# Two-axis trunnion rotary table for three-axis mills

**Who needs it and why**
- Job shops with a three-axis mill want to machine five sides of a small part in one clamping, index it, or contour with both axes moving.
- The product is a motor-driven trunnion rotary table. It comes with a wheeled cart, lifting gear and a small vise.

**Work it carries**
- Fixtures in use need a 160 mm platter with six 12 mm T-slots and a 38.1 mm pilot bore.
- Parts up to 350 mm across, 80 mm high and 30 kg, centred, at every tilt.

**Motion and load**
- Platter: endless. Tilt: at least ±105°.
- 70°/s on each axis.
- Cutting torque while moving: 120 N m on the platter, and 100 N m on the tilt beyond the table's own weight.
- Held still: 120 N m on the platter and 150 N m on the tilt, again beyond its own weight.
- Backlash at most 45 arc-seconds.
- The tilt must not drop when power fails.

**Fit to the mill**
- Mill table: 16 mm T-slots, 63 mm apart, with M12 T-bolts.
- At most 1,150 mm long, and 500 mm high over the mill's table at any tilt.
- The mill supplies 230 V servo power, 24 V and air at 6 to 8 bar. Its enclosure, interlock and emergency stop protect the operator.

**Handling**
- One hoist hook lifts the table.
- At most 240 kg with cart, lifting gear and vise.

**Environment**
- Flood coolant and chips, daily use.

**Making it**
- 200 a year.
- Our trade is machine building: iron castings, machining and sheet metal.
- We have no thread grinder, and the volume doesn't pay for moulds or press dies.

---

## What the loads ask

The cradle and platter drive hang below the tilt axis. I estimate their moment at 52 N m with the platter empty; a centred part more than 24 mm high has its middle above the axis and reduces it. The tilt drive therefore needs 100 + 52 = 152 N m while creeping, and its brakes need 150 + 52 = 202 N m. The platter needs 120 N m in both cases.

## Room to swing

The platter's face lies 12 mm under the tilt axis, so an 80 mm high part has its middle only 28 mm above it.

The cradle's furthest corner, at the cover's rim, is 91 mm out and 170 mm down: √(91² + 170²) = 193 mm. With a 51 mm thick base, an axis height of 254 mm leaves 10 mm. The largest part reaches √(175² + 68²) = 188 mm from the axis, and the base's top is 203 mm away. The cheeks stand 472 mm apart.

## Choices that shape the table

| Question | Taken | Weighed against it | Why that loses |
|---|---|---|---|
| Motor to worm | 2:1 toothed belt, then 63:1 worm | Motor coupled straight to the worm | The same 4.3 N m motor gives 4.3 × 63 × 0.34 = 92 N m, and its 188 mm body stands out in front |
| Holding still | Air-clamped disc on each spindle | Worm and motor alone | The 0.009 mm flank gap at 63 mm radius lets the part rock by 30 arc-seconds |
| Lines to the platter's motor | Coil in a closed housing, then through the hollow spindle | Loop outside the cradle | It must pass round a 193 mm swing, among chips |
| | | Slip ring | It also needs a rotary air joint, for a tilt of only 240° in all |
| Far end of the cradle | Bearing free to slide | Second fixed bearing | A cradle 20 K warmer than the base grows by 0.11 mm over its 542 mm, which would load both bearings |

## Worm drive

Both axes use the same train: module 2, 63 teeth, 81 mm centres. At a creeping efficiency of 0.34 the spindle gets 4.3 × 2 × 0.97 × 63 × 0.34 = 179 N m. Seals and bearings take about 10. The tilt is rated at 169 N m with a 203 N m peak; the platter is limited to 136. At 80°/s the motor turns at 13.3 × 126 = 1,680 rpm, under its rated 2,000.

The peak puts 203 / 0.063 = 3.2 kN of thrust on the worm. A back-to-back pair of angular-contact bearings takes it, and a needle bearing guides the other end. Both sit in sleeves bored 1 mm off centre. Turning them by ±20° moves the worm ±0.34 mm, which sets the backlash.

Without a thread grinder, each worm's thread is finish-cut on its ground journals, then nitrided and polished. The bronze wheel is hobbed.

## Brakes

A 0.5 mm disc on the spindle is pinched between a ring piston and a shoulder in the casting. The piston has 148 and 58 mm diameters, so 14,560 mm² × 0.6 MPa = 8.7 kN at 6 bar. Springs and O-rings take about 0.55 kN. The lined rim works at 72 mm radius on two faces.

- Platter, dry at friction 0.15: 2 × 0.15 × 8.2 kN × 72 mm = 177 N m.
- Tilt, in oil at 0.10: 118 N m at each end, 236 together.

These brakes need air. When power fails, the spring brake in the tilt motor holds 4 × 126 = 504 N m at the axis.

## Castings and cradle joints

One housing casting serves both ends, turned half round, so one pattern gives 400 castings a year. The support's unused worm bore is plugged. The three spindles are alike too.

Two dowels locate each housing on the base. A shim under the support levels the axis, and shims at the cheeks fit the cradle between the housings. An 8 mm dowel carries torque into each cheek. If one took the whole peak, it would see 203 N m / 36 mm = 5.6 kN, or 112 MPa in shear.

## Materials and processes

| Pieces | Material | Process and what it asks |
|---|---|---|
| Base, housings, cradle | Cast iron GJL-300 | Sand cast, relieved, machined; cored rooms |
| Cradle covers | Aluminium A356 | Sand cast; sloping sides |
| Spindles, platter | 42CrMo4 | Turned, hardened locally, ground; reliefs beside the spindles' seats |
| Trunnion flanges | C45 | Turned, seal land hardened, ground |
| Worms; wheels | 31CrMoV9; CuAl10 | Turned and thread-cut; hobbed |
| Eccentrics, retainers, pistons, brake covers | C45 | Turned |
| Brake discs, spring discs, shims | Spring steel | Laser-cut flat |
| Belt case | 6061-T6 | Milled from plate in three set-ups |
| Motor hood, hatch, cable housing | Stainless 304 | Laser-cut; folded and welded where needed |
| Lids; side, top and rear plates | DC01 | Laser-cut, powder coated |
| Gaskets; wipers; cable bush | NBR; PTFE; acetal | Laser-cut; turned; turned |
| Lifting bar, cart | S235 | Sawn and welded; the bar's mark milled |

Bought parts include the servo motors, belts, pulleys, bearings, seals, valves, fittings, plugs, cables, castors, vise and screws. The driven spindles run in 80 × 120 × 16 crossed-roller bearings. The support has a ball bearing that slides in a sleeve.

## Lifting and moving

A 40 mm square tube bolts across both housings and carries one eye, 22 mm from its middle toward the motor box. By estimate the parts' masses pull 4,250 kg mm to that side of mid-span, and 4,250 / 193 = 22 mm. An eye at mid-span, about 260 mm above the centre of mass, would let the motor box hang 5° low. The bar also bolts on turned round, which would double that, so an M milled into its top marks the end over the motor box. The bar lies inside the cradle's swing, so it comes off before the table tilts. The eye is rated at 340 kg; the table is about 193. Over its 669 mm span the tube bends under at most 193 × 9.81 × 0.669 / 4 = 317 N m. The eye's hole leaves it a section modulus of about 3,300 mm³, so it sees 96 MPa, against S235's yield of 235. The cart's four castors carry 100 kg each, against 217 / 4 = 54 on average, or 217 / 3 = 72 by the usual allowance for uneven floors.

## Order of assembly

1. Build the spindles with their wheels, bearings and flanges.
2. Screw each worm into its wheel, fit its bearing sleeves and set backlash. Then add the brakes.
3. Level the housings on the base and choose the shims. Lift the housings off, join them to the cradle, and lower all of it onto the dowels.
4. Fit the motor hood, belt case, tilt motor and belt, then the cable housing.
5. Thread the platter's lines through the spindle while the cradle's motor room is empty. Wind the coil with the cradle level.
6. Fit the platter motor, connect the supplies, test, and close the lids.

## Check against the brief

- **Platter and mill interfaces:** met: 160 mm, six 12 mm T-slots, 38.1 mm pilot; 16 mm keys and M12 slots on 63 mm pitch.
- **Part size:** met, with 15 mm over the base at the worst tilt. Wider parts are restricted: a thin 445 mm disc clears only to about 62° forwards and just under 50° rearwards, where the conduit behind the base is in its way, and 404 mm is the limit beyond.
- **Part mass:** met; the platter is rated for 36 kg. At 90° tilt, 30 kg load its bearing with 0.294 × (1 + 2 × 110 / 99) = 0.95 kN, against a static rating of 42.1.
- **Travel and speed:** met: endless platter, ±120° tilt, 80°/s.
- **Cutting torque:** met by calculation: 136 N m on the platter, 169 − 52 = 117 on the tilt. The friction values need a test. For the loads asked, the platter's motor gives 3.1 N m and the tilt's 3.9, of 4.3 rated, but both sit in closed rooms: how long they can do so without overheating isn't shown, and needs a heat run.
- **Holding torque:** met by calculation at 6 bar: 177 N m on the platter, 236 − 52 = 184 on the tilt. If oil reaches the platter's dry brake, it falls to 118 and misses. The platter's worm drive, good for 136 N m, then carries the rest, but the part can rock by the 30 arc-seconds of backlash until the leaking seal is changed.
- **Backlash:** to be tested. The setting is 30 arc-seconds, but the worm flanks aren't ground, so every set must be measured.
- **Power failure:** missed. The motor's brake holds 504 N m against 52 only as long as the belt between motor and worm is whole. If it breaks, only the worm's friction holds the cradle, so before release a spring brake must sit on the worm's own shaft, where 2 N m holds 2 × 63 = 126 N m; there is space for it and a sealed cover behind the drive housing, where the worm's cap now sits. The longer shaft end, a seal between the gear oil and the brake, and the brake's 24 V supply have to be worked out.
- **Length:** met, 1,039 mm over screws and tie mounts.
- **Height:** met, about 423 mm at full tilt, and 254 + 188 = 442 mm at the worst tilt with the largest part.
- **Supplies:** met for 230 V, 24 V and air. The plug pins must be matched to each mill's amplifiers.
- **One hook:** to be tested. The eye is rated for 340 kg and stands over the estimated centre of mass. Weighing both ends must confirm that place, and a trial lift must show how level the table hangs.
- **Mass:** 217 kg by estimate, to be weighed.
- **Coolant and chips:** to be tested. Gaskets, lip seals and wipers close the joints.
- **Volume:** 200 a year needs no moulds or press dies.

The cable coil's life also needs a test. The conduit bends tightly, at about 35 mm radius, where it enters the cable housing. It doesn't flex there, but the radius must still be checked against the least that the conduit allows at rest.

The model doesn't have the spring brake on the tilt worm's shaft and its sealed cover yet.

design.py (build123d, millimetres) builds the pieces and their assembly, and ends with product, the parts list, where each made piece names the folder of its shop programs. Part 1 of 6:

FILE: design.py
"""Two-axis trunnion rotary table with a 160 mm platter, on its cart, with lifting bar and vise."""

import math

from build123d import *


# ---------------------------------------------------------------- main sizes
AXIS_Z = 270  # tilt axis over the floor
CENTRE_HEIGHT = 254  # tilt axis over the base's underside
TILT_RANGE = 120
SHEET, BEND_R, WINDOW_R, GASKET = 2, 2, 4, 1  # the screws squeeze the gaskets to 0.85
FIT, COVER_FIT = 0.04, 0.1  # play of a pilot and of a cover's spigot, off the shaft
PRESS, CAP_PRESS = 0.05, 0.06  # twice the H7 of the bore plug's and the worm caps' seats
EDGE = 0.5  # broken edges
LEAD_IN, THREAD_CHAMFER = 1, 0.7
DRAFT = 1  # degrees, on faces that stay as cast
SLOPE = math.tan(math.radians(DRAFT))
CLEAR = {3: 3.4, 4: 4.5, 5: 5.5, 6: 6.6, 8: 9, 10: 11, 12: 13, 20: 20.3, 32: 32.3}  # screws and glands
SINK = {4: (8, 4.5), 5: (9.5, 5.5), 6: (11, 6.5), 8: (13.5, 8.5), 10: (18, 11)}  # counterbores: across, deep
PITCH = {2.5: 0.45, 3: 0.5, 4: 0.7, 5: 0.8, 6: 1, 8: 1.25, 10: 1.5, 12: 1.75}
PIPE_D, PIPE_PITCH = 9.728, 0.907  # G1/8 and R1/8
CORD, GROOVE_W, GROOVE_DEEP, SLIDING_GROOVE = 2, 2.7, 1.55, 1.7  # O-rings and their grooves
RELIEF_W, RELIEF_DEEP, CENTRE_HOLE, GRIND_STOCK = 2, 0.3, 5, 0.15  # for grinding
OIL_WAY = 8.8

# Housings: one casting for both sides. Its own axes: z along the spindle from the face, x up, the worm along y.
HOUSING_X = 280  # faces, each side of the platter
HOUSING_T, HOUSING_W, HOUSING_TOP, HOUSING_FOOT = 102, 184, 85, 127
HOUSING_MID, HOUSING_SIDE = HOUSING_T / 2, HOUSING_W / 2
PLATE_INSET, SIDE_PLATE_FOOT, PLATE_TAP = 6, 122, 11
SIDE_SCREWS = [(h, d) for h in (75, -52, -109) for d in (PLATE_INSET, HOUSING_T - PLATE_INSET)]  # height, depth
TOP_SCREWS = [(y, d) for y in (-77, 77) for d in (PLATE_INSET, HOUSING_T - PLATE_INSET)]
BOX_SCREWS = [(h, d) for h in (60, -25, -112) for d in (15, HOUSING_T - 9)]  # on the pulley side
END_SCREWS = [(60, -72), (-110, -30), (-110, 30), (60, 72)]  # height, y on the brake side
FOOT_SCREWS = [(y, d) for y in (-70, 70) for d in (14, HOUSING_T - 14)]
FOOT_DOWELS = [(-48, 14), (48, HOUSING_T - 14)]
DOWEL_D, DOWEL_L, DOWEL_OUT, DOWEL_PRESS = 8, 24, 10, 0.02
SHIM_T = 1  # under the support housing, picked to 0.01 to level the tilt axis
GLASS_H, GLASS_D, GLASS_T, GLASS_VIEW, GLASS_SCREW = 29, 32, 4, 28, 25.5
GLASS_SCREWS = [(GLASS_H + s * GLASS_SCREW, HOUSING_MID) for s in (-1, 1)]
LIFT_Y = 48  # lifting thread, off the middle toward the pulley side
DRAIN_H = 96
VENT_HEX, VENT_H = 11, 5  # the fillers are relief valves
HOUSING_EARTH_H = -18  # under the home switch

# Spindle unit, three alike; depths under the housing's face
BEARING_ID, BEARING_OD, BEARING_B, BEARING_AT = 80, 120, 16, 14
BEARING_END, OUTER_SHOULDER = BEARING_AT + BEARING_B, 111
RETAINER_D, RETAINER_T, RETAINER_PCD, RETAINER_LIP = 152, 10, 138, 1.5
FREE_BEARING_OD, SLIP = 110, 0.02  # 61916 in the support: its outer ring slides in a sleeve
RETAINER_NIP, RETAINER_GROOVE = 0.3, 1.3  # the retainer stands off its seat, so that it clamps even the narrowest outer ring
RETAINER_FACE = RETAINER_T - RETAINER_NIP
HUB_BORE, HUB_LAND_END, HUB_BORE_END = BEARING_ID + 0.02, 0, 9  # the hub is ground so far
HUB_D, HUB_SEAL, TAIL_SEAL, WORM_SEAL = 90, (90, 110, 12), (40, 62, 7), (20, 30, 7)
NOSE_AT, NOSE_PCD, SPINDLE_BORE, SPINDLE_FLANGE, TAIL_D = 8, 58, 32, 108, 40
WHEEL_AT, WHEEL_W, WHEEL_PCD, CHAMBER_D, CHAMBER_AT = 52, 24, 97, 133, 36
WHEEL_FACE, WHEEL_SINK, WHEEL_SCREWS = WHEEL_AT - WHEEL_W / 2, 12, 12
HOME_AT, MAGNET_D, MAGNET_T, SWITCH_D, SWITCH_L, SWITCH_R = 35.5, 6, 3, 8, 44, 55.5

# Air brake
ANVIL_AT, BRAKE_GAP, BRAKE_STROKE, BRAKE_BORE, BRAKE_HUB = 74, 0.3, 0.7, 148, 58  # gap and stroke have room for the disc's lining
DISC_AT, DISC_T, DISC_PCD, DISC_SCREWS = ANVIL_AT + BRAKE_GAP, 0.5, 68, 16
PISTON_NOSE, PISTON_FRONT, PISTON_BACK, PISTON_PLAY = ANVIL_AT + DISC_T + BRAKE_STROKE, 81, 89.5, 0.1  # the stroke ends with the disc bent onto the anvil
PISTON_RING_AT, HUB_RING_AT, PISTON_RELIEF = 84.5, 86, 1.5  # the relief keeps the piston off the spring disc's fixed middle through the whole stroke
SPRING_T, SPRING_D, SPRING_INNER_PCD, SPRING_OUTER_PCD, SPRING_SCREWS = 1, 130, 50, 122, 12
SPRING_SLOT_PCDS, SPRING_SLOTS, SPRING_SLOT_ARC, SPRING_SLOT_W = (66, 106), 3, 94, 4
COVER_FRONT, COVER_SEAT, COVER_RIM, COVER_D, COVER_PCD, COVER_RING_AT = 90, 95.5, 4, 165, 158, 93
COVER_BORE, COVER_BORE_AT = 150, 88  # the air way opens in this step, where the piston's O-ring passes clear of it
AIR_PORT_R, PISTON_STOP, PISTON_RECESS, SPRING_PRELOAD = 42, 64, 141, 0.5
HUB_FACE = PISTON_FRONT + SPRING_PRELOAD  # so that the spring disc holds the vented piston on its stop

# Seal between the platter's oil bath and its brake
CARRIER_D, CARRIER_PRESS, CARRIER_AT, CARRIER_RING_AT, CARRIER_BOSS, CARRIER_BOSS_AT = 135, 0.08, 67, 70.2, 108, 65.5
BRAKE_SEAL = (80, 100, 7)
BRAKE_SEAL_AT = CARRIER_BOSS_AT + BRAKE_SEAL[2]

O_RINGS = {"Glass": 28, "Eccentric": 32.5, "Piston inner": 57.5, "Cap": 68.5, "Nose": 70, "Retainer": 122, "Carrier": 131.5, "Piston outer": 144, "Brake cover": 147, "Platter": 152, "Flange": 158}  # bores

# Worm gearing, 63:1, right hand
MODULE, WHEEL_TEETH, PRESSURE_ANGLE, BACKLASH, CENTRES = 2, 63, 20, 0.009, 81  # the backlash is 30 arc-seconds
WHEEL_PD, WORM_LEAD = MODULE * WHEEL_TEETH, math.pi * MODULE
WORM_PD = 2 * CENTRES - WHEEL_PD
WHEEL_OD, THROAT_R, ROOT_PLAY = WHEEL_PD + 3 * MODULE, WORM_PD / 2 - MODULE, 0.5
WORM_OD, WORM_L, WORM_NECK, JOURNAL, PULLEY_SEAT = 39.8, 40, 27, 20, 16
WORM_BORE, THROW = 43, WHEEL_AT - HOUSING_MID  # the eccentrics' throw sets the backlash
LOCK_ANGLES, LOCK_SWING = range(45, 360, 90), 20
TICKS, TICK_L, TICK_W, TICK_DEEP = range(-15, 16, 5), 3, 1, 0.2  # both eccentrics are set to the same tick, which keeps the worm square
INDEX_D, INDEX_DEEP, INDEX_OFF = 2, 0.5, 3  # dimples in the casting that the ticks are read against
THRUST_BEARING = (20, 47, 14)  # 7204
THRUST_AT, THRUST_D, THRUST_SEAT, THRUST_END, THRUST_FLANGE, THRUST_PCD = 41, 54, 63, 76, 70, 62.5
THRUST_NUT_AT, RING_NUT_D, LOCK_NUT_D, LOCK_NUT_H = THRUST_AT + 2 * THRUST_BEARING[2], 50, 38, 16
WORM_END = THRUST_NUT_AT + LOCK_NUT_H + EDGE
RING_NUT_H, RING_NUT_BORE, RING_NUT_RELIEF = THRUST_END - THRUST_NUT_AT, THRUST_BEARING[1] - 6, RING_NUT_D + 0.4
THRUST_START = THRUST_AT - 3
NEEDLE_BEARING_BORE = JOURNAL  # HK2016
NEEDLE_BEARING_OD = 26  # outside diameter, once pressed in
NEEDLE_BEARING_L = 16  # width
NEEDLE_BEARING_NEEDLE = 2  # needle diameter
NEEDLE_BEARING_N = 26  # needles
NEEDLE_BEARING_WALL = 1.0  # cup wall
NEEDLE_D, NEEDLE_L, NEEDLE_FLANGE, NEEDLE_FLANGE_T, NEEDLE_PCD = 36, 20, 56, 8, 46
CAP_D, CAP_IN, CAP_OUT, CAP_HOLLOW, CAP_NECK, BORE_PLUG_L = 72, 7, 4, 60, 68, 10
KEY_W, KEY_L, KEY_DEEP = 5, 20, 3  # DIN 6885

# Belt stage, HTD 5M, 2:1, and servo 80 motors
BELT_PITCH, BELT_W, BELT_TEETH, BIG_TEETH, SMALL_TEETH, BELT_CENTRES = 5, 15, 75, 44, 22, 103.52
PULLEY_HUB, PULLEY_FLANGE, PULLEY_FACE = 7, 1, 17
PULLEY_L, BELT_AT = PULLEY_HUB + 2 * PULLEY_FLANGE + PULLEY_FACE, PULLEY_HUB + PULLEY_FLANGE + PULLEY_FACE / 2
MOTOR_SQ, MOTOR_SPIGOT, MOTOR_PCD, MOTOR_FLANGE, MOTOR_SHAFT, MOTOR_SHAFT_L = 80, 70, 90, 8, 19, 35
MOTOR_STATOR, MOTOR_L, BRAKE_MOTOR_L, MOTOR_END_D = 127, 144, 188, 70  # the round end holds the encoder, and the tilt motor's brake
MOTOR_PLUGS, MOTOR_PLUG_H = (83, 115), 12  # the tilt motor's encoder and power sockets stand on its side
REAR_PLUG_PITCH, REAR_PLUG_AT, REAR_BLOCK = 30, (-32, -155), (50, 11, 37)  # the platter motor's lie across its end
RECEPTACLE_D, RECEPTACLE_OUT, M12_D, M12_CORE, M12_DEEP = 16, 2, 12, 8.2, 9  # M12, IEC 61076-2-101 and -111
MOTOR_PLATE, MOTOR_PLATE_T, TENSION = (-72, 70), 8, 4  # from the motor's axis, the belt toward +x
PLATE_BOLTS = [(60, 10), (60, -10), (-64, 0)]
MOTOR_DROP = 2  # platter motor under its worm
BELT_DIP = math.degrees(math.asin(MOTOR_DROP / BELT_CENTRES))
TILT_BELT_ANGLE = BELT_DIP + 360 / BIG_TEETH
TILT_MOTOR = (WHEEL_AT + BELT_CENTRES * math.cos(math.radians(TILT_BELT_ANGLE)), -CENTRES + BELT_CENTRES * math.sin(math.radians(TILT_BELT_ANGLE)))
WASHER_T = 1.6

# Cradle, from the crossing of the two axes
CRADLE_L, CRADLE_W, CRADLE_TOP, CRADLE_BOTTOM, CRADLE_CORNER, CRADLE_EDGE = 542, 176, -45, -170, 20, 3
CRADLE_END, CRADLE_SIDE = CRADLE_L / 2, CRADLE_W / 2
CHEEK_R, CHEEK_T, CHEEK_BLEND, CHEEK_RELIEF, CHEEK_RELIEF_R = 83, 35, 30, 92, 32
CHEEK_X = CRADLE_END - CHEEK_T
CHEEK_PCD, CHEEK_PAIR, PILOT_D, PILOT_H, FLANGE_D, FLANGE_GAP = 72, 12, 100, 3, 168, 1
CHEEK_SHIM_T, CHEEK_SHIM_D, FLANGE_GROOVE = 0.3, 156, 1.3  # shims of 0.15 to 0.45 fit the cradle between the dowelled housings
CHEEK_DOWEL_L = 20  # its hole ends short of the flange's hardened hub
CHEEK_SINK = 13.8  # countersinks for ISO 10642 M6 in place of counterbores
CHEEK_SCREWS = [(CHEEK_PCD / 2 * math.cos(a), CHEEK_PCD / 2 * math.sin(a)) for a in (math.radians(120 * k + s * CHEEK_PAIR) for k in range(3) for s in (-1, 1))]
UNIT_Z = -60  # face of the platter's spindle unit
WORM_Z = UNIT_Z - WHEEL_AT
PLATTER_MOTOR = (-CENTRES - BELT_CENTRES * math.cos(math.radians(BELT_DIP)), WORM_Z - MOTOR_DROP)
CRADLE_WALL, ROOM_R, WINDOW_H, RECESS_Y, RECESS_END, RECESS_R = 12, 10, 84, 60, -259, 38
MOTOR_ROOM, MOTOR_WINDOW, LIGHT_ROOM, LIGHT_WINDOW = (-256, -130), (-240, -136), (112, 256), (124, 240)
CRADLE_LIFT_X = 188  # plugged M10 for eye bolts
CRADLE_LIFT_DEEP = 21  # tapped 18 deep for the 17 shank of DIN 580 M10
RIB_W, RIB_H, RIB_R = 24, 14, 4  # under the lifting threads
DUCT_D, DUCT_Z, DUCT_DEEP = 22, -65, 29  # cable way down the left cheek
AIR_X, AIR_Z, AIR_POCKET = 46, UNIT_Z - PISTON_BACK, 7
SUMP, SUMP_TOP, SUMP_H = (20, 100, -56, 56), UNIT_Z - 42, 24  # cored beside the wheel
DIPSTICK_AT, DIPSTICK_D, DIPSTICK_L = (86, 42), 4, 75
CRADLE_DRAIN = (-86, 31)  # in the floor of the worm's bore, where the bath is deepest
CRADLE_EARTH_X, CRADLE_EARTH_Z = -249, -82  # under the rear cover
CRADLE_CLIP_AT, CRADLE_CLIP_TURN = (15.5, -72.5), 15  # y, z in the motor room's end wall, at the foot of the cable way
CRADLE_TIE_X, CRADLE_TIE_Z = (-127, -40), -136  # tie mounts under the rear cover
GUARD_TOP, GUARD_H, GUARD_RIM, GUARD_SLOPE, GUARD_END_SLOPE, GUARD_WALL, GUARD_SEAT, GUARD_R = -58, 23, 2, 26, 13, 4, 3, 3
GUARD_W, GUARD_Z = GUARD_TOP - CRADLE_BOTTOM, (GUARD_TOP + CRADLE_BOTTOM) / 2
GUARD_ROW, GUARD_JACK_X = GUARD_W / 2 - 7, (-220, 105)  # two M5 threads in the upper row lift the cover off its gasket
GUARD_SCREWS = [(97 * (k - 2.5), s * GUARD_ROW) for s in (1, -1) for k in range(6)]

# Platter and work holding
PLATTER_D, PLATTER_TOP, PLATTER_GAP, PILOT_BORE, PLATTER_SCREW_AT = 160, -12, 0.5, 38.1, 20
SLOT_THROAT, SLOT_HEAD, SLOT_HEAD_H, SLOT_DEEP, SLOT_FROM, SLOTS = 12, 20, 8, 20, 42, 6  # T-slot 12
WIPER_ID, WIPER_OD, WIPER_T, SKIRT_D = 151, 157, 2.5, 142
FLANGE_WIPER_ROOM = 1.75  # the platter's seal also wipes behind each trunnion flange: room for the O-ring that presses it
VISE_PLATE_T, VISE_PILOT, T_NUT_R, T_NUT_ANGLES = 12, 4, 52, (60, 120, 240, 300)
FIXTURE_HOLES = [(s * x, 25) for s in (-1, 1) for x in (58, 66)]
VISE_W, VISE_L, VISE_H, VISE_SCREW_X, VISE_SPINDLE_H, JAW_L, JAW_TOP, JAW_STEP = 80, 104, 32, 31, 21, 35, 62, 50
JAW_HOLES = 22
STEM_D, STEM_L, WORK_D, WORK_T = 20, 16, 42, 10
STOP_AT, STOP_L, STOP_W, STOP_H, STOP_BAR, STOP_ARM = (-143, -24), 48, 120, 33, 20, 22
STOP_SCREW_X, STOP_SCREW_Y, STOP_SCREW_H, STOP_NOTCH, STOP_R = 6, 53, 14, 13, 6.5

# Base
BASE_Z = AXIS_Z - CENTRE_HEIGHT
BASE_L, BASE_T, RISER_H, RISER_X, RISER_BLEND = 2 * (HOUSING_X + HOUSING_T), 51, CENTRE_HEIGHT - HOUSING_FOOT, 277, 30
POCKET_X, POCKET_L, POCKET_W, POCKET_DEEP, BOLT_SLOT, TABLE_PITCH = 132, 220, 48, 26, 13.5, 63
TENON_W, TENON_L, TENON_H, TENON_X = 16, 30, 10, 262  # for a 16 mm T-slot
FOOT_GRIP, RISER_CORE, CORE_R = 25, (44, 148), 12
BASE_CORNER, TENON_SEAT_L, TENON_FIT = 3, 48, TENON_W - 0.02
DATA_W, DATA_H, DATA_T, DATA_Z, DATA_SCREWS = 56, 22, 1, 83, 48

# Motor box: the belt case, and the motor's hood behind it; from the tilt axis at the right housing's face
BOX_X0, BOX_X1, BOX_Z0, BOX_Z1, BOX_BACK, BOX_R = -3, 278, -131, 79, 62, 3
BOX_W, BOX_H, BOX_MID = BOX_X1 - BOX_X0, BOX_Z1 - BOX_Z0, ((BOX_X0 + BOX_X1) / 2, (BOX_Z0 + BOX_Z1) / 2)
CASE_T, HOOD_X = 51, HOUSING_T + GASKET
CASE_RIM, CASE_FLOOR, VENT_X = 12, 12, 155
MOTOR_OPENING, CABLE_OPENING, SWITCH_OPENING, WORM_OPENING = (111, 198, -105.5, -8), (222, 253, -18, 52), (24, 66, -34, 11), 66
HOOD_SCREWS = [(x, z) for x in (120, 190, 260) for z in (60, -112)] + [(260, -25)]
FRAME_T, FRAME_W, LID_INSET = 5, 13, 6
BELT_WINDOW, END_WINDOW, END_WINDOW_R = (21, 85, -116, 30), (-34, 34, -34, 52), 30
WINDOW_PCD, WINDOW_SCREWS = 118, 6  # they clamp wall and gasket to the brake cover all round the end window
CUP_D, CUP_L, CUP_HOLE = 88.9, 26, 80  # on the hood's back, over the tilt motor's brake
WEEP_AT, WEEP_D = (255, -60), 4  # in the hood's floor
GLAND_X, FEEDBACK_Z, HOSE_Z, POWER_Z = (219, 255), 52, -6, -112  # each line enters level with its socket or fitting, or below its terminals
GLANDS = [*[(x, FEEDBACK_Z) for x in GLAND_X], (GLAND_X[1], HOSE_Z), *[(x, POWER_Z) for x in GLAND_X[::-1]]]  # tilt and platter feedback, air, tilt and platter power
BOX_CONDUIT, LID_STUD = (177, 45), (252, -58)
TUBE_HOLE_AT, TUBE_HOLE_D = (118, 47), 11  # in the case's floor, for the tube to the drive's brake
HATCH_AT, HATCH_W, HATCH_H, HATCH_STUD = (-14, -27), 142, 196, (-16, 15)  # y, z in the hood's end wall, for the terminals and the tilt motor's plugs
BRACKET_X, BRACKET_TOP, HOOD_STUD = 202, -38, (-22, -104)  # the terminal bracket stands between the tilt motor and the hatch
SOCKET_Y, SOCKET_HOLE, PANEL_X, PANEL_Z = 10, 16.2, (204, 269), (38, 69)  # the feedback sockets' panel, in line with their glands
TONGUE_W, TONGUE_Y, TONGUE_TIE_Y, TIE_NOTCH = 12, (-40, 20), -32, 5  # the platter's lines are tied under this tongue
DIN_W, DIN_H, DIN_T, DIN_FOOT = 35, 7.5, 1, 27  # top-hat rail TH 35-7.5, EN 60715
DIN_AT, DIN_L, DIN_STUDS = (-14, -58), 126, 113  # y, z on the bracket
TERMINAL_W, TERMINAL_L, TERMINAL_H, TERMINAL_SEAT, TERMINAL_MOUTH, TERMINAL_DEEP, END_CLAMP_W = 5.2, 47.7, 47.5, 5.5, 22.8, 8, 6
TERMINALS = ["PE", "platter valve +", "platter valve -", "tilt valve +", "tilt valve -", "motor brake +", "motor brake -", "PE", "tilt U", "tilt V", "tilt W",
             "PE", "platter U", "platter V", "platter W", "PE", "PE"]  # the nets of terminals 1 to 17, from the front
VALVES, EARTH_AT, BOND_AT = [(82, 23), (182, 23)], (235, -29), (236, -72)  # on the case's floor; its bond lies on the back
VALVE_L, VALVE_H, VALVE_T, VALVE_HOLES, VALVE_PORT = 44, 27, 18, [(-17.5, 9), (17.5, 9)], 8

# Cable housing, from the tilt axis at the left housing's back
LOOP_L, LOOP_W, LOOP_TOP, LOOP_BOTTOM, LOOP_INSET = 82, 186, 87, -156, 8.5
LOOP_H, LOOP_MID = LOOP_TOP - LOOP_BOTTOM, (LOOP_TOP + LOOP_BOTTOM) / 2
LOOP_CONDUIT, END_LID_STUD = (25, -100), (-14, -130)
LOOP_STUDS = [(-60, -134, 90), (-37, -134, 90), (-14, -134, 0)]  # across, height, turn: for the bond from the box, the cradle's bond and the lid's strap
LOOP_CLIP_STUDS = [(2, -90, -80), (-71, -12, 180)]  # for the coil's fixed end and the support brake's tube
BUSH_L, BUSH_COLLAR, BUSH_COLLAR_T, BUSH_PRESS = 52, 52, 14, 0.08  # leads the platter's lines into the support spindle, and carries the coil's arm
BUSH_THROAT, FLARE_R, FLARE_L, INSERT_SQUEEZE = 18, 70, 28, 1.3  # the flare has ten diameters of the power cable
ARM_W, ARM_FOOT, ARM_WEB, ARM_END, ARM_RISE, ARM_STUD, ARM_SKEW = 24, 15.5, 29, 62, 40, 52, 8  # from the tilt axis and the bush's face
ARM_HOLES, ARM_TAP = [(20, s * 7) for s in (-1, 1)], 11
COIL_TURNS, COIL_R = 1.875, 72  # of the lines round the tilt axis with the cradle level, from the bottom over the front

# Wiring
POWER_D, FEEDBACK_D, HOSE_D, BUNDLE_D = 10, 8, 8, 24  # the supply lines
TUBE_D, EARTH_D = 4, 3.6  # brake tubes; the 2.5 mm2 earth leads, over their insulation
CONDUIT_D, CONDUIT_BORE, LINES_D, INSERT_L = 22, 16, 13.5, 8  # the platter's lines in their conduit
PLUG_D, PLUG_L = 34, 62
PLUG_MOUTH, CONTACT_D, CONTACT_L, CONTACT_RINGS = 10, 1.6, 7, {0: 1, 10: 6, 20: 10}  # 17 pins of size 16, by circle
CLIP_W, CLIP_T, CLIP_LINER, CLIP_TAIL = 12, 0.8, 1.5, 6
LINES_CLIP = 13
CLIPS = {TUBE_D: (11, 3.2, 268), LINES_CLIP: (14, 6.2, 290), CONDUIT_D: (16, 8.4, 301)}  # P-clips: screw from the axis, straight run and arc of the liner
CONDUIT_CLIP_X, CONDUIT_CLIP_Z, STANDOFF_L, STANDOFF_STUD = 290, 90, 10, 8  # on the back of the base
STAY_W, STAY_FROM, STAY_BEND, STAY_ANGLE, STAY_L, STAY_STUD = 24, 36, 74, 30, 46, 38  # holds the conduit's middle outside the cradle's swing
STAY_HOLES = [(0, 44), (0, 60)]
MOUNT_T, MOUNT_SIZES = 1.5, {3: (9, 4.5, 10, 5, (4, 1.6)), 5: (14, 7, 16, 10, (8, 2.5))}  # tie mounts by their screw: width, height, reach, bridge, slot
LUG_HOLE, LUG_B, LUG_T, LUG_L = 5.3, 8.5, 1.6, 19  # earth terminal: hole, width and thickness of the palm, length
LUG_TUBE, LUG_INNER, LUG_BARREL = 4.2, 2.4, 7  # its crimp tube, for one stripped lead of 2.5 mm2: diameter, bore, length
STUD_L, STUD_FLANGE, STUD_FLANGE_T = 12, 10, 1.5  # M5 earth studs

# Lifting bar
BAR, BAR_WALL, BAR_R, BAR_L = 40, 4, 5, 730  # 40 square
BAR_SPAN, BAR_SKEW = math.hypot(HOUSING_X + HOUSING_MID, LIFT_Y), -math.degrees(math.atan2(LIFT_Y, HOUSING_X + HOUSING_MID))
SLEEVE_D, SLEEVE_L, BOSS_D, LIFT_BOLT_L = 20, 50, 30, 70
EYE_AT = 22  # from the bar's middle toward the motor box, over the table's centre of mass
BAR_MARK_AT, BAR_MARK_DEEP = 290, 0.5
BAR_MARK = [(-9, -10), (-9, 10), (-5, 10), (0, 0), (5, 10), (9, 10), (9, -10), (5, -10), (5, 2), (0, -8), (-5, 2), (-5, -10)]  # an M, for the end over the motor box
EYE_OD, EYE_ID, EYE_H, EYE_SHANK = 54, 30, 26, 20.5  # DIN 580 M12
SHACKLE_PIN, SHACKLE_BOW, SHACKLE_GAP, SHACKLE_EAR, SHACKLE_COLLAR = 16, 13, 28, 32, 24

# Cart
CART_X0, CART_X1, CART_W, RAIL_H, RAIL_W, RAIL_T = -494, 390, 200, 65, 50, 6
CART_L, CART_X, CART_Z = CART_X1 - CART_X0, (CART_X0 + CART_X1) / 2, BASE_Z - RAIL_T
PAD_L, PAD_REACH, CASTOR_OUT = 86, 90, 64
CLEAT_L, CLEAT_T, CLEAT_H, CLEAT_GAP = CART_W - 2 * RAIL_T - 1, 12, 25, 2  # keeps the base from sliding along the rails
CASTOR_H, CASTOR_D, CASTOR_W, CASTOR_TRAIL, CASTOR_STEM = CART_Z + RAIL_H - RAIL_T, 50, 36, 17, 20
CASTOR_TURNS = (175, -112, 175, -112)

UP, DOWN = (Align.CENTER, Align.CENTER, Align.MIN), (Align.CENTER, Align.CENTER, Align.MAX)


# ---------------------------------------------------------------- features
def facing(at, normal, x_dir=None):
    """A place whose z points along normal."""
    return Plane(origin=at, z_dir=normal, x_dir=x_dir).location


def ring_of(pcd, count, z=0, start=0):
    return [Rot(0, 0, start + 360 * k / count) * Pos(pcd / 2, 0, z) for k in range(count)]


def flipped(places):
    return [p * Rot(180, 0, 0) for p in places]


def drill(places, d, depth):
    """Holes that go in against each place's z."""
    with Locations(*places):
        Cylinder(d / 2, depth, align=DOWN, mode=Mode.SUBTRACT)


def screw_holes(seats, d, through, sunk=0):
    """Clearance holes under the heads' seats, and counterbores over them."""
    drill(seats, CLEAR[d], through)
    if sunk:
        drill(flipped(seats), SINK[d][0], sunk)


def outline(points, plane=Plane.XY, radius=0):
    """A polygon; a third number rounds that corner, and radius all of them."""
    spots = [tuple(p)[:2] for p in points]
    with BuildSketch(plane, mode=Mode.PRIVATE) as sketch:
        turning = sum(a[0] * b[1] - a[1] * b[0] for a, b in zip(spots, [*spots[1:], spots[0]]))
        Polygon(*(spots if turning > 0 else spots[::-1]), align=None)
        if radius:
            fillet(sketch.vertices(), radius)
        for u, v, corner in (p for p in points if len(p) > 2):
            fillet(sketch.vertices().sort_by_distance((u, v))[0], corner)
    return sketch.sketch


def corners(u0, u1, v0, v1):
    return [(u0, v0), (u1, v0), (u1, v1), (u0, v1)]


def turned(points, mode=Mode.ADD, at=Location()):
    """Revolves a section of (diameter, z) about z; a third number chamfers that corner."""
    spots, section = [Vector(p[0] / 2, p[1]) for p in points], []
    for k, p in enumerate(points):
        neighbours = (spots[k - 1], spots[(k + 1) % len(spots)])
        section += [spots[k] + (n - spots[k]).normalized() * p[2] for n in neighbours] if len(p) > 2 else [spots[k]]
    revolve(at * outline([(p.X, p.Y) for p in section], Plane.XZ), Axis.Z.located(at), mode=mode)


def ring_groove(d0, d1, z0, z1):
    turned(corners(d0, d1, z0, z1), Mode.SUBTRACT)


def radial_groove(d, z, inward=1, deep=GROOVE_DEEP):
    """O-ring groove that seals against diameter d."""
    ring_groove(d - inward * 2 * deep, d, z - GROOVE_W / 2, z + GROOVE_W / 2)


def groove_sides(bore):
    return bore + CORD - GROOVE_W, bore + CORD + GROOVE_W


def face_groove(bore, z, way, deep=GROOVE_DEEP):
    ring_groove(*groove_sides(bore), z, z + way * deep)


def relief(d, z, way):
    """Lets the grinding wheel run out on diameter d, beside the shoulder at z."""
    ring_groove(d - 2 * RELIEF_DEEP, d, z, z + way * RELIEF_W)


def hexagon(across, z, height, mode=Mode.ADD):
    with BuildSketch(Plane.XY.offset(z), mode=Mode.PRIVATE) as sketch:
        RegularPolygon(across / 2, 6, major_radius=False)
    extrude(sketch.sketch, height, mode=mode)


def slots(centres, length, width, z, depth):
    with BuildSketch(Plane.XY.offset(z), mode=Mode.PRIVATE) as sketch:
        with Locations(*centres):
            SlotOverall(length, width)
    extrude(sketch.sketch, -depth, mode=Mode.SUBTRACT)


def locking_slots(pcd, z, depth):
    """Four curved slots for M4, by which an eccentric turns, and two holes for its pin spanner."""
    with BuildSketch(Plane.XY.offset(z), mode=Mode.PRIVATE) as sketch:
        for angle in LOCK_ANGLES:
            SlotArc(Edge.make_circle(pcd / 2, start_angle=angle - LOCK_SWING, end_angle=angle + LOCK_SWING), CLEAR[4])
    extrude(sketch.sketch, -depth, dir=(0, 0, 1), mode=Mode.SUBTRACT)
    drill(*spanner_holes(pcd, z))


def setting_scale(rim, z):
    """Ticks at the edge of an eccentric's flange, about its throw."""
    with BuildSketch(Plane.XY.offset(z), mode=Mode.PRIVATE) as sketch:
        with Locations(*[Rot(0, 0, angle) * Pos(rim / 2, 0) for angle in TICKS]):
            SlotOverall(2 * TICK_L, TICK_W)
    extrude(sketch.sketch, -TICK_DEEP, mode=Mode.SUBTRACT)


def spanner_holes(pcd, z):
    return ring_of(pcd, 2, z, 90), 4, 5


def bent(outside, inside, plane):
    """Section of a bent sheet between two square polylines."""
    with BuildSketch(plane, mode=Mode.PRIVATE) as sketch:
        add(outline(outside + inside[::-1]))
        for k in range(1, len(outside) - 1):
            hollow = sum(((Vector(outside[n]) - Vector(outside[k])).normalized() for n in (k - 1, k + 1)), Vector())
            pair = sorted((Vector(outside[k]), Vector(inside[k])), key=hollow.dot)
            for corner, radius in zip(pair, (BEND_R + SHEET, BEND_R)):
                fillet(sketch.vertices().sort_by_distance(corner)[0], radius)
    return sketch.sketch


def make_flat(box, thickness, holes, window=None, radius=1, window_radius=WINDOW_R):
    """A flat blank with round holes (x, y, d) and a window."""
    with BuildPart() as flat:
        with BuildSketch():
            add(outline(corners(*box), radius=radius))
            if window:
                add(outline(corners(*window), radius=window_radius), mode=Mode.SUBTRACT)
            for x, y, d in holes:
                with Locations((x, y)):
                    Circle(d / 2, mode=Mode.SUBTRACT)
        extrude(amount=thickness)
    return flat.part


def centred(w, h, inset=0):
    return inset - w / 2, w / 2 - inset, inset - h / 2, h / 2 - inset


def round_the_rim(w, h, inset, across, down):
    x0, x1, y0, y1 = centred(w, h, inset)
    return [(x0 + (x1 - x0) * i / across, y0 + (y1 - y0) * j / down) for i in range(across + 1) for j in range(down + 1) if i in (0, across) or j in (0, down)]


def sized(points, d):
    return [(x, y, d) for x, y in points]


# ---------------------------------------------------------------- places within a spindle unit
WORM_AXIS = facing((-CENTRES, 0, -WHEEL_AT), (0, 1, 0), (0, 0, 1))  # z toward the thrust end, y toward the wheel
SLEEVE_AXIS = WORM_AXIS * Rot(0, 0, 180) * Pos(-THROW, 0, 0)  # x toward the worm
RETAINER_SEATS = ring_of(RETAINER_PCD, 8, -SINK[5][1], 22.5)
WHEEL_SEATS = flipped(ring_of(WHEEL_PCD, WHEEL_SCREWS, WHEEL_SINK - WHEEL_W / 2, 15))
DISC_SEATS = flipped(ring_of(DISC_PCD, DISC_SCREWS, -DISC_AT - DISC_T))
SPRING_INNER_SEATS = ring_of(SPRING_INNER_PCD, SPRING_SCREWS, SPRING_T - HUB_FACE)
SPRING_OUTER_SEATS = ring_of(SPRING_OUTER_PCD, SPRING_SCREWS, SPRING_T - HUB_FACE)
COVER_SEATS = flipped(ring_of(COVER_PCD, 12, -COVER_SEAT - COVER_RIM, 15))
THRUST_SEATS = [SLEEVE_AXIS * p for p in ring_of(THRUST_PCD, 4, THRUST_END, 45)]
AIR_PORT = facing((AIR_PORT_R, 0, -HOUSING_T), (0, 0, -1), (0, -1, 0))
CHEEK_FACE = HOUSING_X - CRADLE_END
FLANGE_FACE = CHEEK_FACE - CHEEK_SHIM_T
FLANGE_SEATS = ring_of(NOSE_PCD, 6, 0.5, 30)
FLANGE_DOWEL = Rot(0, 0, 60) * Pos(CHEEK_PCD / 2, 0, FLANGE_FACE + PILOT_H)  # carries the tilt torque into the cheek
PLATTER_SEATS = ring_of(NOSE_PCD, 6, PLATTER_SCREW_AT, 30)

# A housing's faces: x and y are the height, the distance across or the depth (positive from the spindle's face into the housing)
CAP_SIDE = facing((0, HOUSING_SIDE, 0), (0, 1, 0), (1, 0, 0))  # x height, y depth
PULLEY_SIDE = facing((0, -HOUSING_SIDE, 0), (0, -1, 0), (0, 0, -1))  # x depth, y height
TOP_SIDE = facing((HOUSING_TOP, 0, 0), (1, 0, 0), (0, 0, -1))  # x depth, y across
END_SIDE = facing((0, 0, -HOUSING_T), (0, 0, -1), (0, 1, 0))  # x across, y height
FOOT_SIDE = facing((-HOUSING_FOOT, 0, 0), (-1, 0, 0), (0, 1, 0))  # x across, y depth
WINDOW_HOLES = [(p.position.X, p.position.Y) for p in ring_of(WINDOW_PCD, WINDOW_SCREWS, 0, 90)]  # on the end side, the top one first


def on(side, points, z=0):
    return [side * Pos(x, y, z) for x, y in points]


def swapped(points):
    return [(b, a) for a, b in points]


def needle_end(seat):
    return SLEEVE_AXIS * Pos(0, 0, -seat) * Rot(180, 0, 0)


def unit_taps(needle_seat):
    """Tapped holes round a spindle unit: (places, diameter, depth)."""
    return [
        (ring_of(RETAINER_PCD, 8, -RETAINER_T, 22.5), 5, 12),
        (flipped(ring_of(COVER_PCD, 12, -COVER_SEAT, 15)), 4, 12),
        ([SLEEVE_AXIS * p for p in ring_of(THRUST_PCD, 4, THRUST_SEAT, 45)], 4, 11),
        ([needle_end(needle_seat) * p for p in ring_of(NEEDLE_PCD, 4, 0, 45)], 4, 12),
    ]


def unit_bores(at, front, back, side, needle_seat, sunk=0, carrier=False):
    """The spindle's bore, and the worm's across it: each mouth with its steps (diameter, depth, lead-in)."""
    from_front = [(RETAINER_D, front + RETAINER_T, 0), (BEARING_OD, front + BEARING_END, 0.3), (OUTER_SHOULDER, front + CHAMBER_AT, 0)]
    from_back = [(COVER_D + 1, back - COVER_SEAT, 0), (COVER_BORE, back - COVER_BORE_AT, LEAD_IN), (BRAKE_BORE, back - ANVIL_AT, LEAD_IN),
                 *[(CARRIER_D, back - CARRIER_AT, EDGE)] * carrier, (CHAMBER_D, back - CHAMBER_AT, 0)]
    from_cap = [(CAP_D, CAP_IN, EDGE), (THRUST_FLANGE + 1, side - THRUST_SEAT, 0), (THRUST_D, side - THRUST_AT + 4, EDGE), (WORM_BORE, side + WORM_L / 2 + 10, 0)]
    from_pulley = [(NEEDLE_FLANGE + 1, sunk, 0)] * bool(sunk) + [(NEEDLE_D, needle_seat + sunk - WORM_L / 2, EDGE)]
    return [(at * Pos(0, 0, front), from_front), (at * Pos(0, 0, -back) * Rot(180, 0, 0), from_back),
            (at * SLEEVE_AXIS * Pos(0, 0, side), from_cap), (at * needle_end(needle_seat + sunk), from_pulley)]


def stepped_bore(mouth, steps):
    section, top = [(0, 0)], 0
    for d, depth, lead_in in steps:
        section += [(d + 2 * lead_in, -top)] + [(d, -top - lead_in)] * bool(lead_in) + [(d, -depth)]
        top = depth
    turned([*dict.fromkeys(section), (0, -top)], Mode.SUBTRACT, mouth)


def index_marks(bores):
    """A dimple beside each mouth of the worm's bore."""
    return [mouth * Pos(rim / 2 + INDEX_OFF, 0) for (mouth, _), rim in zip(bores[2:], (CAP_D, NEEDLE_FLANGE))], INDEX_D, INDEX_DEEP


# ---------------------------------------------------------------- base and housings
UNITS = [facing((HOUSING_X, 0, AXIS_Z), (-1, 0, 0), (0, 0, 1)), Pos(0, 0, AXIS_Z + UNIT_Z), facing((-HOUSING_X, 0, AXIS_Z), (1, 0, 0), (0, 0, 1))]
DRIVE, TABLE, SUPPORT = UNITS
HOUSINGS, GEARED = [DRIVE, SUPPORT], [DRIVE, TABLE]
BASE = Pos(0, 0, BASE_Z)
FEET = [BASE.inverse() * h * FOOT_SIDE for h in HOUSINGS]
TENONS = flipped([Pos(s * TENON_X, TABLE_PITCH / 2, TENON_H / 2) for s in (-1, 1)])
KEY_SEAT = Pos(0, 0, TENON_H - SINK[6][1])
DATA_PLATE = facing((-HOUSING_X - HOUSING_MID, -HOUSING_SIDE, DATA_Z), (0, -1, 0), (1, 0, 0))
DATA_HOLES = [(s * DATA_SCREWS / 2, 0) for s in (-1, 1)]
BASE_POCKETS = [(i * POCKET_X, j * TABLE_PITCH / 2) for i in (-1, 1) for j in (-1, 1)]
BOLT_SLOT_L = POCKET_L - POCKET_W + BOLT_SLOT
FOOT_SEATS = [p for foot in FEET for p in on(foot, FOOT_SCREWS, FOOT_GRIP)]
BASE_DOWELS = flipped(on(FEET[0], FOOT_DOWELS) + on(FEET[1], FOOT_DOWELS, SHIM_T))  # reamed in one set-up, they hold both housings in line
RISER_MIDDLES = [(s * (HOUSING_X + HOUSING_MID), 0) for s in (-1, 1)]
STANDOFFS = [facing((s * CONDUIT_CLIP_X, HOUSING_SIDE, CONDUIT_CLIP_Z), (0, 1, 0), (0, 0, 1)) for s in (1, -1)]
STAY, STAY_SLOPE = Pos(0, 0, BASE_T), Pos(0, STAY_BEND) * Rot(STAY_ANGLE, 0, 0)
BASE_TAPS = [(TENONS, 6, 14), (on(DATA_PLATE, DATA_HOLES), 3, 8), (STANDOFFS + on(STAY, STAY_HOLES), 5, 11),
             ([Pos(*p, RISER_H - lower) for p, lower in zip(RISER_MIDDLES, (SHIM_T, 0))], 12, FOOT_GRIP)]  # M12 for eye bolts


def base_side(stock=0):
    """The base seen from the front; the saddle between the risers stays as cast."""
    half = [(BASE_L / 2 + stock, -stock), (BASE_L / 2 + stock, RISER_H + stock), (RISER_X + stock * SLOPE, RISER_H + stock), (RISER_X - (RISER_H - BASE_T) * SLOPE, BASE_T)]
    with BuildSketch(Plane.XZ, mode=Mode.PRIVATE) as side:
        add(outline(half + [(-x, z) for x, z in half[::-1]]))
        fillet(side.vertices().group_by(Axis.Y)[1], RISER_BLEND)
    return side.sketch


def riser_room(below=0):
    with BuildPart(mode=Mode.PRIVATE) as room:
        extrude(outline(corners(*centred(*RISER_CORE)), Plane.XY.offset(-below), CORE_R), RISER_H - FOOT_GRIP + below)
        fillet(room.edges().group_by(Axis.Z)[-1], ROOM_R)
    return room.part


def make_base():
    room = riser_room()
    with BuildPart() as base:
        extrude(base_side(), HOUSING_SIDE, both=True)
        fillet(base.edges().filter_by(Axis.Z), BASE_CORNER)
        extrude(outline(corners(-BASE_L, 0, -HOUSING_W, HOUSING_W), Plane.XY.offset(RISER_H)), -SHIM_T, mode=Mode.SUBTRACT)
        slots(BASE_POCKETS, POCKET_L, POCKET_W, BASE_T, POCKET_DEEP)
        slots(BASE_POCKETS, BOLT_SLOT_L, BOLT_SLOT, BASE_T, BASE_T)  # for M12 T-bolts
        with Locations(*RISER_MIDDLES):
            add(room, mode=Mode.SUBTRACT)
        screw_holes(FOOT_SEATS, 10, FOOT_GRIP, RISER_H - FOOT_GRIP)
        drill(BASE_DOWELS, DOWEL_D - DOWEL_PRESS, DOWEL_L - DOWEL_OUT)
        slots([(p.position.X, p.position.Y) for p in TENONS], TENON_SEAT_L, TENON_W, TENON_H / 2, TENON_H / 2)
        for tap in BASE_TAPS:
            drill(*tap)
    return base.part


def make_conduit_stay():
    def side(t):
        tip = (STAY_SLOPE * Pos(0, STAY_L, t)).position
        return [(STAY_FROM, t), (STAY_BEND - t * math.tan(math.radians(STAY_ANGLE / 2)), t), (tip.Y, tip.Z)]

    with BuildPart() as stay:
        extrude(bent(side(0), side(SHEET), Plane.YZ), STAY_W / 2, both=True)
        fillet(stay.edges().filter_by(Axis.Z.located(STAY_SLOPE)).group_by(Axis.Y)[-1], WINDOW_R)
        screw_holes(on(Location(), STAY_HOLES, SHEET), 5, SHEET)
    return stay.part


def make_support_shim():
    return make_flat((-HOUSING_SIDE, HOUSING_SIDE, 0, HOUSING_T), SHIM_T, sized(FOOT_SCREWS, CLEAR[10]) + sized(FOOT_DOWELS, CLEAR[DOWEL_D]), radius=BASE_CORNER)


def make_locating_key():
    with BuildPart() as key:
        Box(TENON_L, TENON_FIT, TENON_H, align=UP)
        chamfer(key.edges().group_by(Axis.Z)[-1], EDGE)  # finds the T-slot
        screw_holes([KEY_SEAT], 6, TENON_H, TENON_H)
    return key.part


def make_data_plate():
    return make_flat(centred(DATA_W, DATA_H), DATA_T, sized(DATA_HOLES, CLEAR[3]), radius=2)


FILL_PLUG, DRAIN_PLUG = TOP_SIDE * Pos(HOUSING_MID, 0), Pos(-DRAIN_H, 0, 0)
HOME_PORT, GLASS_PORT = PULLEY_SIDE * Pos(HOME_AT, 0), CAP_SIDE * Pos(GLASS_H, HOUSING_MID)
LIFT_HOLE, HOUSING_EARTH = (HOUSING_MID, -LIFT_Y), PULLEY_SIDE * Pos(HOME_AT, HOUSING_EARTH_H)
HOUSING_NEEDLE = HOUSING_SIDE - NEEDLE_FLANGE_T  # the eccentric lies flush
HOUSING_TAPS = unit_taps(HOUSING_NEEDLE) + [
    (on(CAP_SIDE, SIDE_SCREWS + GLASS_SCREWS) + on(TOP_SIDE, swapped(TOP_SCREWS)) + on(PULLEY_SIDE, swapped(BOX_SCREWS)) + on(END_SIDE, swapped(END_SCREWS)) + [HOUSING_EARTH], 5, PLATE_TAP),
    (on(FOOT_SIDE, FOOT_SCREWS), 10, 22),
    (on(TOP_SIDE, [LIFT_HOLE]), 12, 26),
]

HOUSING_PORTS = [([FILL_PLUG, DRAIN_PLUG], PIPE_D, 12, PIPE_PITCH), ([HOME_PORT], SWITCH_D, HOUSING_SIDE - SWITCH_R + 1, 1)]
HOUSING_BORES = unit_bores(Location(), 0, HOUSING_T, HOUSING_SIDE, HOUSING_NEEDLE, NEEDLE_FLANGE_T)
HOUSING_DOWELS = (on(FOOT_SIDE, FOOT_DOWELS), DOWEL_D, DOWEL_OUT + 3)
HOUSING_OIL_WAYS = ([FILL_PLUG, DRAIN_PLUG], OIL_WAY, 45)
GLASS_SEAT, GLASS_WELL = ([GLASS_PORT], GLASS_D + 0.1, GLASS_T + GROOVE_DEEP), ([GLASS_PORT], GLASS_VIEW - 3, 42)  # the well is open to the oil room over its whole height


def make_housing():
    with BuildPart() as housing:
        extrude(outline(corners(-HOUSING_FOOT, HOUSING_TOP, -HOUSING_SIDE, HOUSING_SIDE)), -HOUSING_T)
        for bore in HOUSING_BORES:
            stepped_bore(*bore)
        for tap in HOUSING_TAPS + HOUSING_PORTS:
            drill(*tap[:3])
        for holes in (HOUSING_DOWELS, HOUSING_OIL_WAYS, GLASS_SEAT, GLASS_WELL, index_marks(HOUSING_BORES)):
            drill(*holes)
    return housing.part


def make_side_plate():
    holes = sized(SIDE_SCREWS + GLASS_SCREWS, CLEAR[5]) + [(GLASS_H, HOUSING_MID, GLASS_VIEW), (-CENTRES, HOUSING_MID, CAP_D + 1)]
    return make_flat((-SIDE_PLATE_FOOT, HOUSING_TOP, 0, HOUSING_T), SHEET, holes)


def make_top_plate():
    holes = sized(swapped(TOP_SCREWS), CLEAR[5]) + [(*LIFT_HOLE, CLEAR[12]), (HOUSING_MID, 0, VENT_HEX + 3)]
    return make_flat((0, HOUSING_T, -HOUSING_SIDE - SHEET, HOUSING_SIDE + SHEET), SHEET, holes)


def make_rear_plate():  # closes the support housing's pulley side
    return make_flat((0, HOUSING_T, -HOUSING_FOOT + 1, BOX_Z1), SHEET, sized(swapped(BOX_SCREWS), CLEAR[5]))


def make_side_gasket():
    return make_flat((0, HOUSING_T - 1, -HOUSING_FOOT + 1, BOX_Z1), GASKET, sized(swapped(BOX_SCREWS), CLEAR[5]), BELT_WINDOW)


def make_worm_cap():
    with BuildPart() as cap:
        turned([(0, CAP_OUT), (CAP_D + CAP_PRESS, CAP_OUT, EDGE), (CAP_D + CAP_PRESS, -CAP_IN, 0.3), (CAP_HOLLOW, -CAP_IN), (CAP_HOLLOW, 0), (0, 0)])
        radial_groove(CAP_D + CAP_PRESS, -CAP_IN / 2)
        ring_groove(CAP_NECK, CAP_D + CAP_PRESS, 0, SHEET)  # for a split puller, to reach the backlash setting; within the side plate
    return cap.part


def make_bore_plug():  # closes the support housing's unused worm bore
    with BuildPart() as plug:
        turned([(0, 0), (NEEDLE_D + PRESS, 0, EDGE), (NEEDLE_D + PRESS, -BORE_PLUG_L, LEAD_IN), (0, -BORE_PLUG_L)])
    return plug.part


# ---------------------------------------------------------------- spindle unit and brake
MAGNET_SEAT = facing((0, -SPINDLE_FLANGE / 2, -HOME_AT), (0, -1, 0))
MAGNET_HOLE = ([MAGNET_SEAT], MAGNET_D + 0.1, MAGNET_T)
SPINDLE_END, WHEEL_SEAT = -HOUSING_T - EDGE, BEARING_ID - FIT
SPINDLE_RELIEFS = [(BEARING_ID, -BEARING_END, 1), (WHEEL_SEAT, -WHEEL_FACE, -1), (TAIL_D, -DISC_AT, -1)]
SPINDLE_TAPS = [(ring_of(NOSE_PCD, 6, -NOSE_AT, 30), 8, 18), (flipped(ring_of(WHEEL_PCD, WHEEL_SCREWS, -WHEEL_FACE, 15)), 5, WHEEL_FACE - BEARING_END - 1),
                (flipped(ring_of(DISC_PCD, DISC_SCREWS, -DISC_AT)), 5, 13)]


def make_spindle():
    with BuildPart() as spindle:  # at assembly the nose is ground down until the hub nips that bearing's inner ring by 0.02
        turned([(SPINDLE_BORE, -NOSE_AT, LEAD_IN), (BEARING_ID, -NOSE_AT, LEAD_IN), (BEARING_ID, -BEARING_END), (HUB_D, -BEARING_END), (HUB_D, -BEARING_END - 1),
                (SPINDLE_FLANGE, -BEARING_END - 1, EDGE), (SPINDLE_FLANGE, -WHEEL_FACE), (WHEEL_SEAT, -WHEEL_FACE), (WHEEL_SEAT, -DISC_AT, LEAD_IN),
                (TAIL_D, -DISC_AT), (TAIL_D, SPINDLE_END, LEAD_IN), (SPINDLE_BORE, SPINDLE_END, LEAD_IN)])
        face_groove(O_RINGS["Nose"], -NOSE_AT, -1)
        for groove in SPINDLE_RELIEFS:
            relief(*groove)
        for holes in SPINDLE_TAPS + [MAGNET_HOLE]:
            drill(*holes)
    return spindle.part


def make_bearing_retainer():
    with BuildPart() as retainer:
        turned([(HUB_D + 1, 0), (RETAINER_D - 0.4, 0, EDGE), (RETAINER_D - 0.4, -RETAINER_FACE, EDGE), (BEARING_OD - COVER_FIT, -RETAINER_FACE), (BEARING_OD - COVER_FIT, -BEARING_AT, EDGE),
                (HUB_SEAL[1], -BEARING_AT, EDGE), (HUB_SEAL[1], -RETAINER_LIP), (HUB_D + 1, -RETAINER_LIP)])
        face_groove(O_RINGS["Retainer"], -RETAINER_FACE, 1, RETAINER_GROOVE)
        screw_holes(RETAINER_SEATS, 5, RETAINER_T, RETAINER_T)
    return retainer.part


SLEEVE_SEAT, SLEEVE_BORE = BEARING_OD - SLIP, FREE_BEARING_OD + SLIP


def make_bearing_sleeve():
    """The support's retainer clamps this ring, and leaves the bearing in it free to follow the cradle's length."""
    with BuildPart() as sleeve:
        turned([(d, z, EDGE) for d, z in corners(SLEEVE_BORE, SLEEVE_SEAT, 0, BEARING_B)])
    return sleeve.part


def hub_section(bore):
    """The hub under platter and flange: the seal runs on it, and it clamps the bearing's inner ring."""
    root, floor = HUB_D + 2 * GRIND_STOCK, HUB_BORE - 2 * GRIND_STOCK
    return [(root, FLANGE_GAP), (root, -HUB_LAND_END), (HUB_D, -HUB_LAND_END), (HUB_D, -BEARING_AT, LEAD_IN),
            (HUB_BORE, -BEARING_AT, EDGE), (HUB_BORE, -HUB_BORE_END), (floor, -HUB_BORE_END), (floor, -NOSE_AT), (bore, -NOSE_AT)]


FLANGE_TAPS = [(on(Location(), CHEEK_SCREWS, FLANGE_FACE + PILOT_H), 6, 15)]
FLANGE_DOWEL_HOLE = ([FLANGE_DOWEL], DOWEL_D - DOWEL_PRESS, CHEEK_DOWEL_L - DOWEL_OUT)


def make_trunnion_flange():
    with BuildPart() as flange:
        turned([(SPINDLE_BORE, FLANGE_FACE + PILOT_H, 3), (PILOT_D - FIT, FLANGE_FACE + PILOT_H, EDGE), (PILOT_D - FIT, FLANGE_FACE), (FLANGE_D, FLANGE_FACE, EDGE),
                (FLANGE_D, FLANGE_GAP, EDGE), *hub_section(SPINDLE_BORE)])
        face_groove(O_RINGS["Flange"], FLANGE_FACE, -1, FLANGE_GROOVE)
        ring_groove(WIPER_ID, WIPER_OD, FLANGE_GAP, WIPER_T + FLANGE_WIPER_ROOM)
        screw_holes(FLANGE_SEATS, 8, 10, 12)
        drill(*FLANGE_TAPS[0])
        drill(*FLANGE_DOWEL_HOLE)
    return flange.part


def make_ring_blank(outer, inner, thickness, circles):
    with BuildPart() as disc:
        with BuildSketch():
            Circle(outer / 2)
            Circle(inner / 2, mode=Mode.SUBTRACT)
            for pcd, count, d in circles:
                with PolarLocations(pcd / 2, count):
                    Circle(CLEAR[d] / 2, mode=Mode.SUBTRACT)
        extrude(amount=thickness)
    return disc.part


def make_cheek_shim():
    """Picked to 0.02: the drive's centres the platter; the support's sets its flange's gap to the housing, and with it the brake's gap and the wiper's squeeze."""
    return make_ring_blank(CHEEK_SHIM_D, PILOT_D + 0.3, CHEEK_SHIM_T, [])


def make_brake_disc():  # its rim is sprayed with molybdenum, which grips dry and in oil
    return make_ring_blank(BRAKE_BORE - 1, TAIL_D + 1, DISC_T, [(DISC_PCD, DISC_SCREWS, 5)])


def make_spring_disc():
    """Two staggered rows of slots leave a ring that bends easily and still carries the piston's torque: 125 N on the stop, 325 N clamped."""
    blank = make_ring_blank(SPRING_D, TAIL_D + 2, SPRING_T, [(SPRING_INNER_PCD, SPRING_SCREWS, 4), (SPRING_OUTER_PCD, SPRING_SCREWS, 3)])
    with BuildPart() as disc:
        add(blank)
        with BuildSketch():
            for k in range(2 * SPRING_SLOTS):
                start = 180 * k / SPRING_SLOTS - SPRING_SLOT_ARC / 2
                SlotArc(Edge.make_circle(SPRING_SLOT_PCDS[k % 2] / 2, start_angle=start, end_angle=start + SPRING_SLOT_ARC), SPRING_SLOT_W)
        extrude(amount=SPRING_T, dir=(0, 0, 1), mode=Mode.SUBTRACT)
    return disc.part
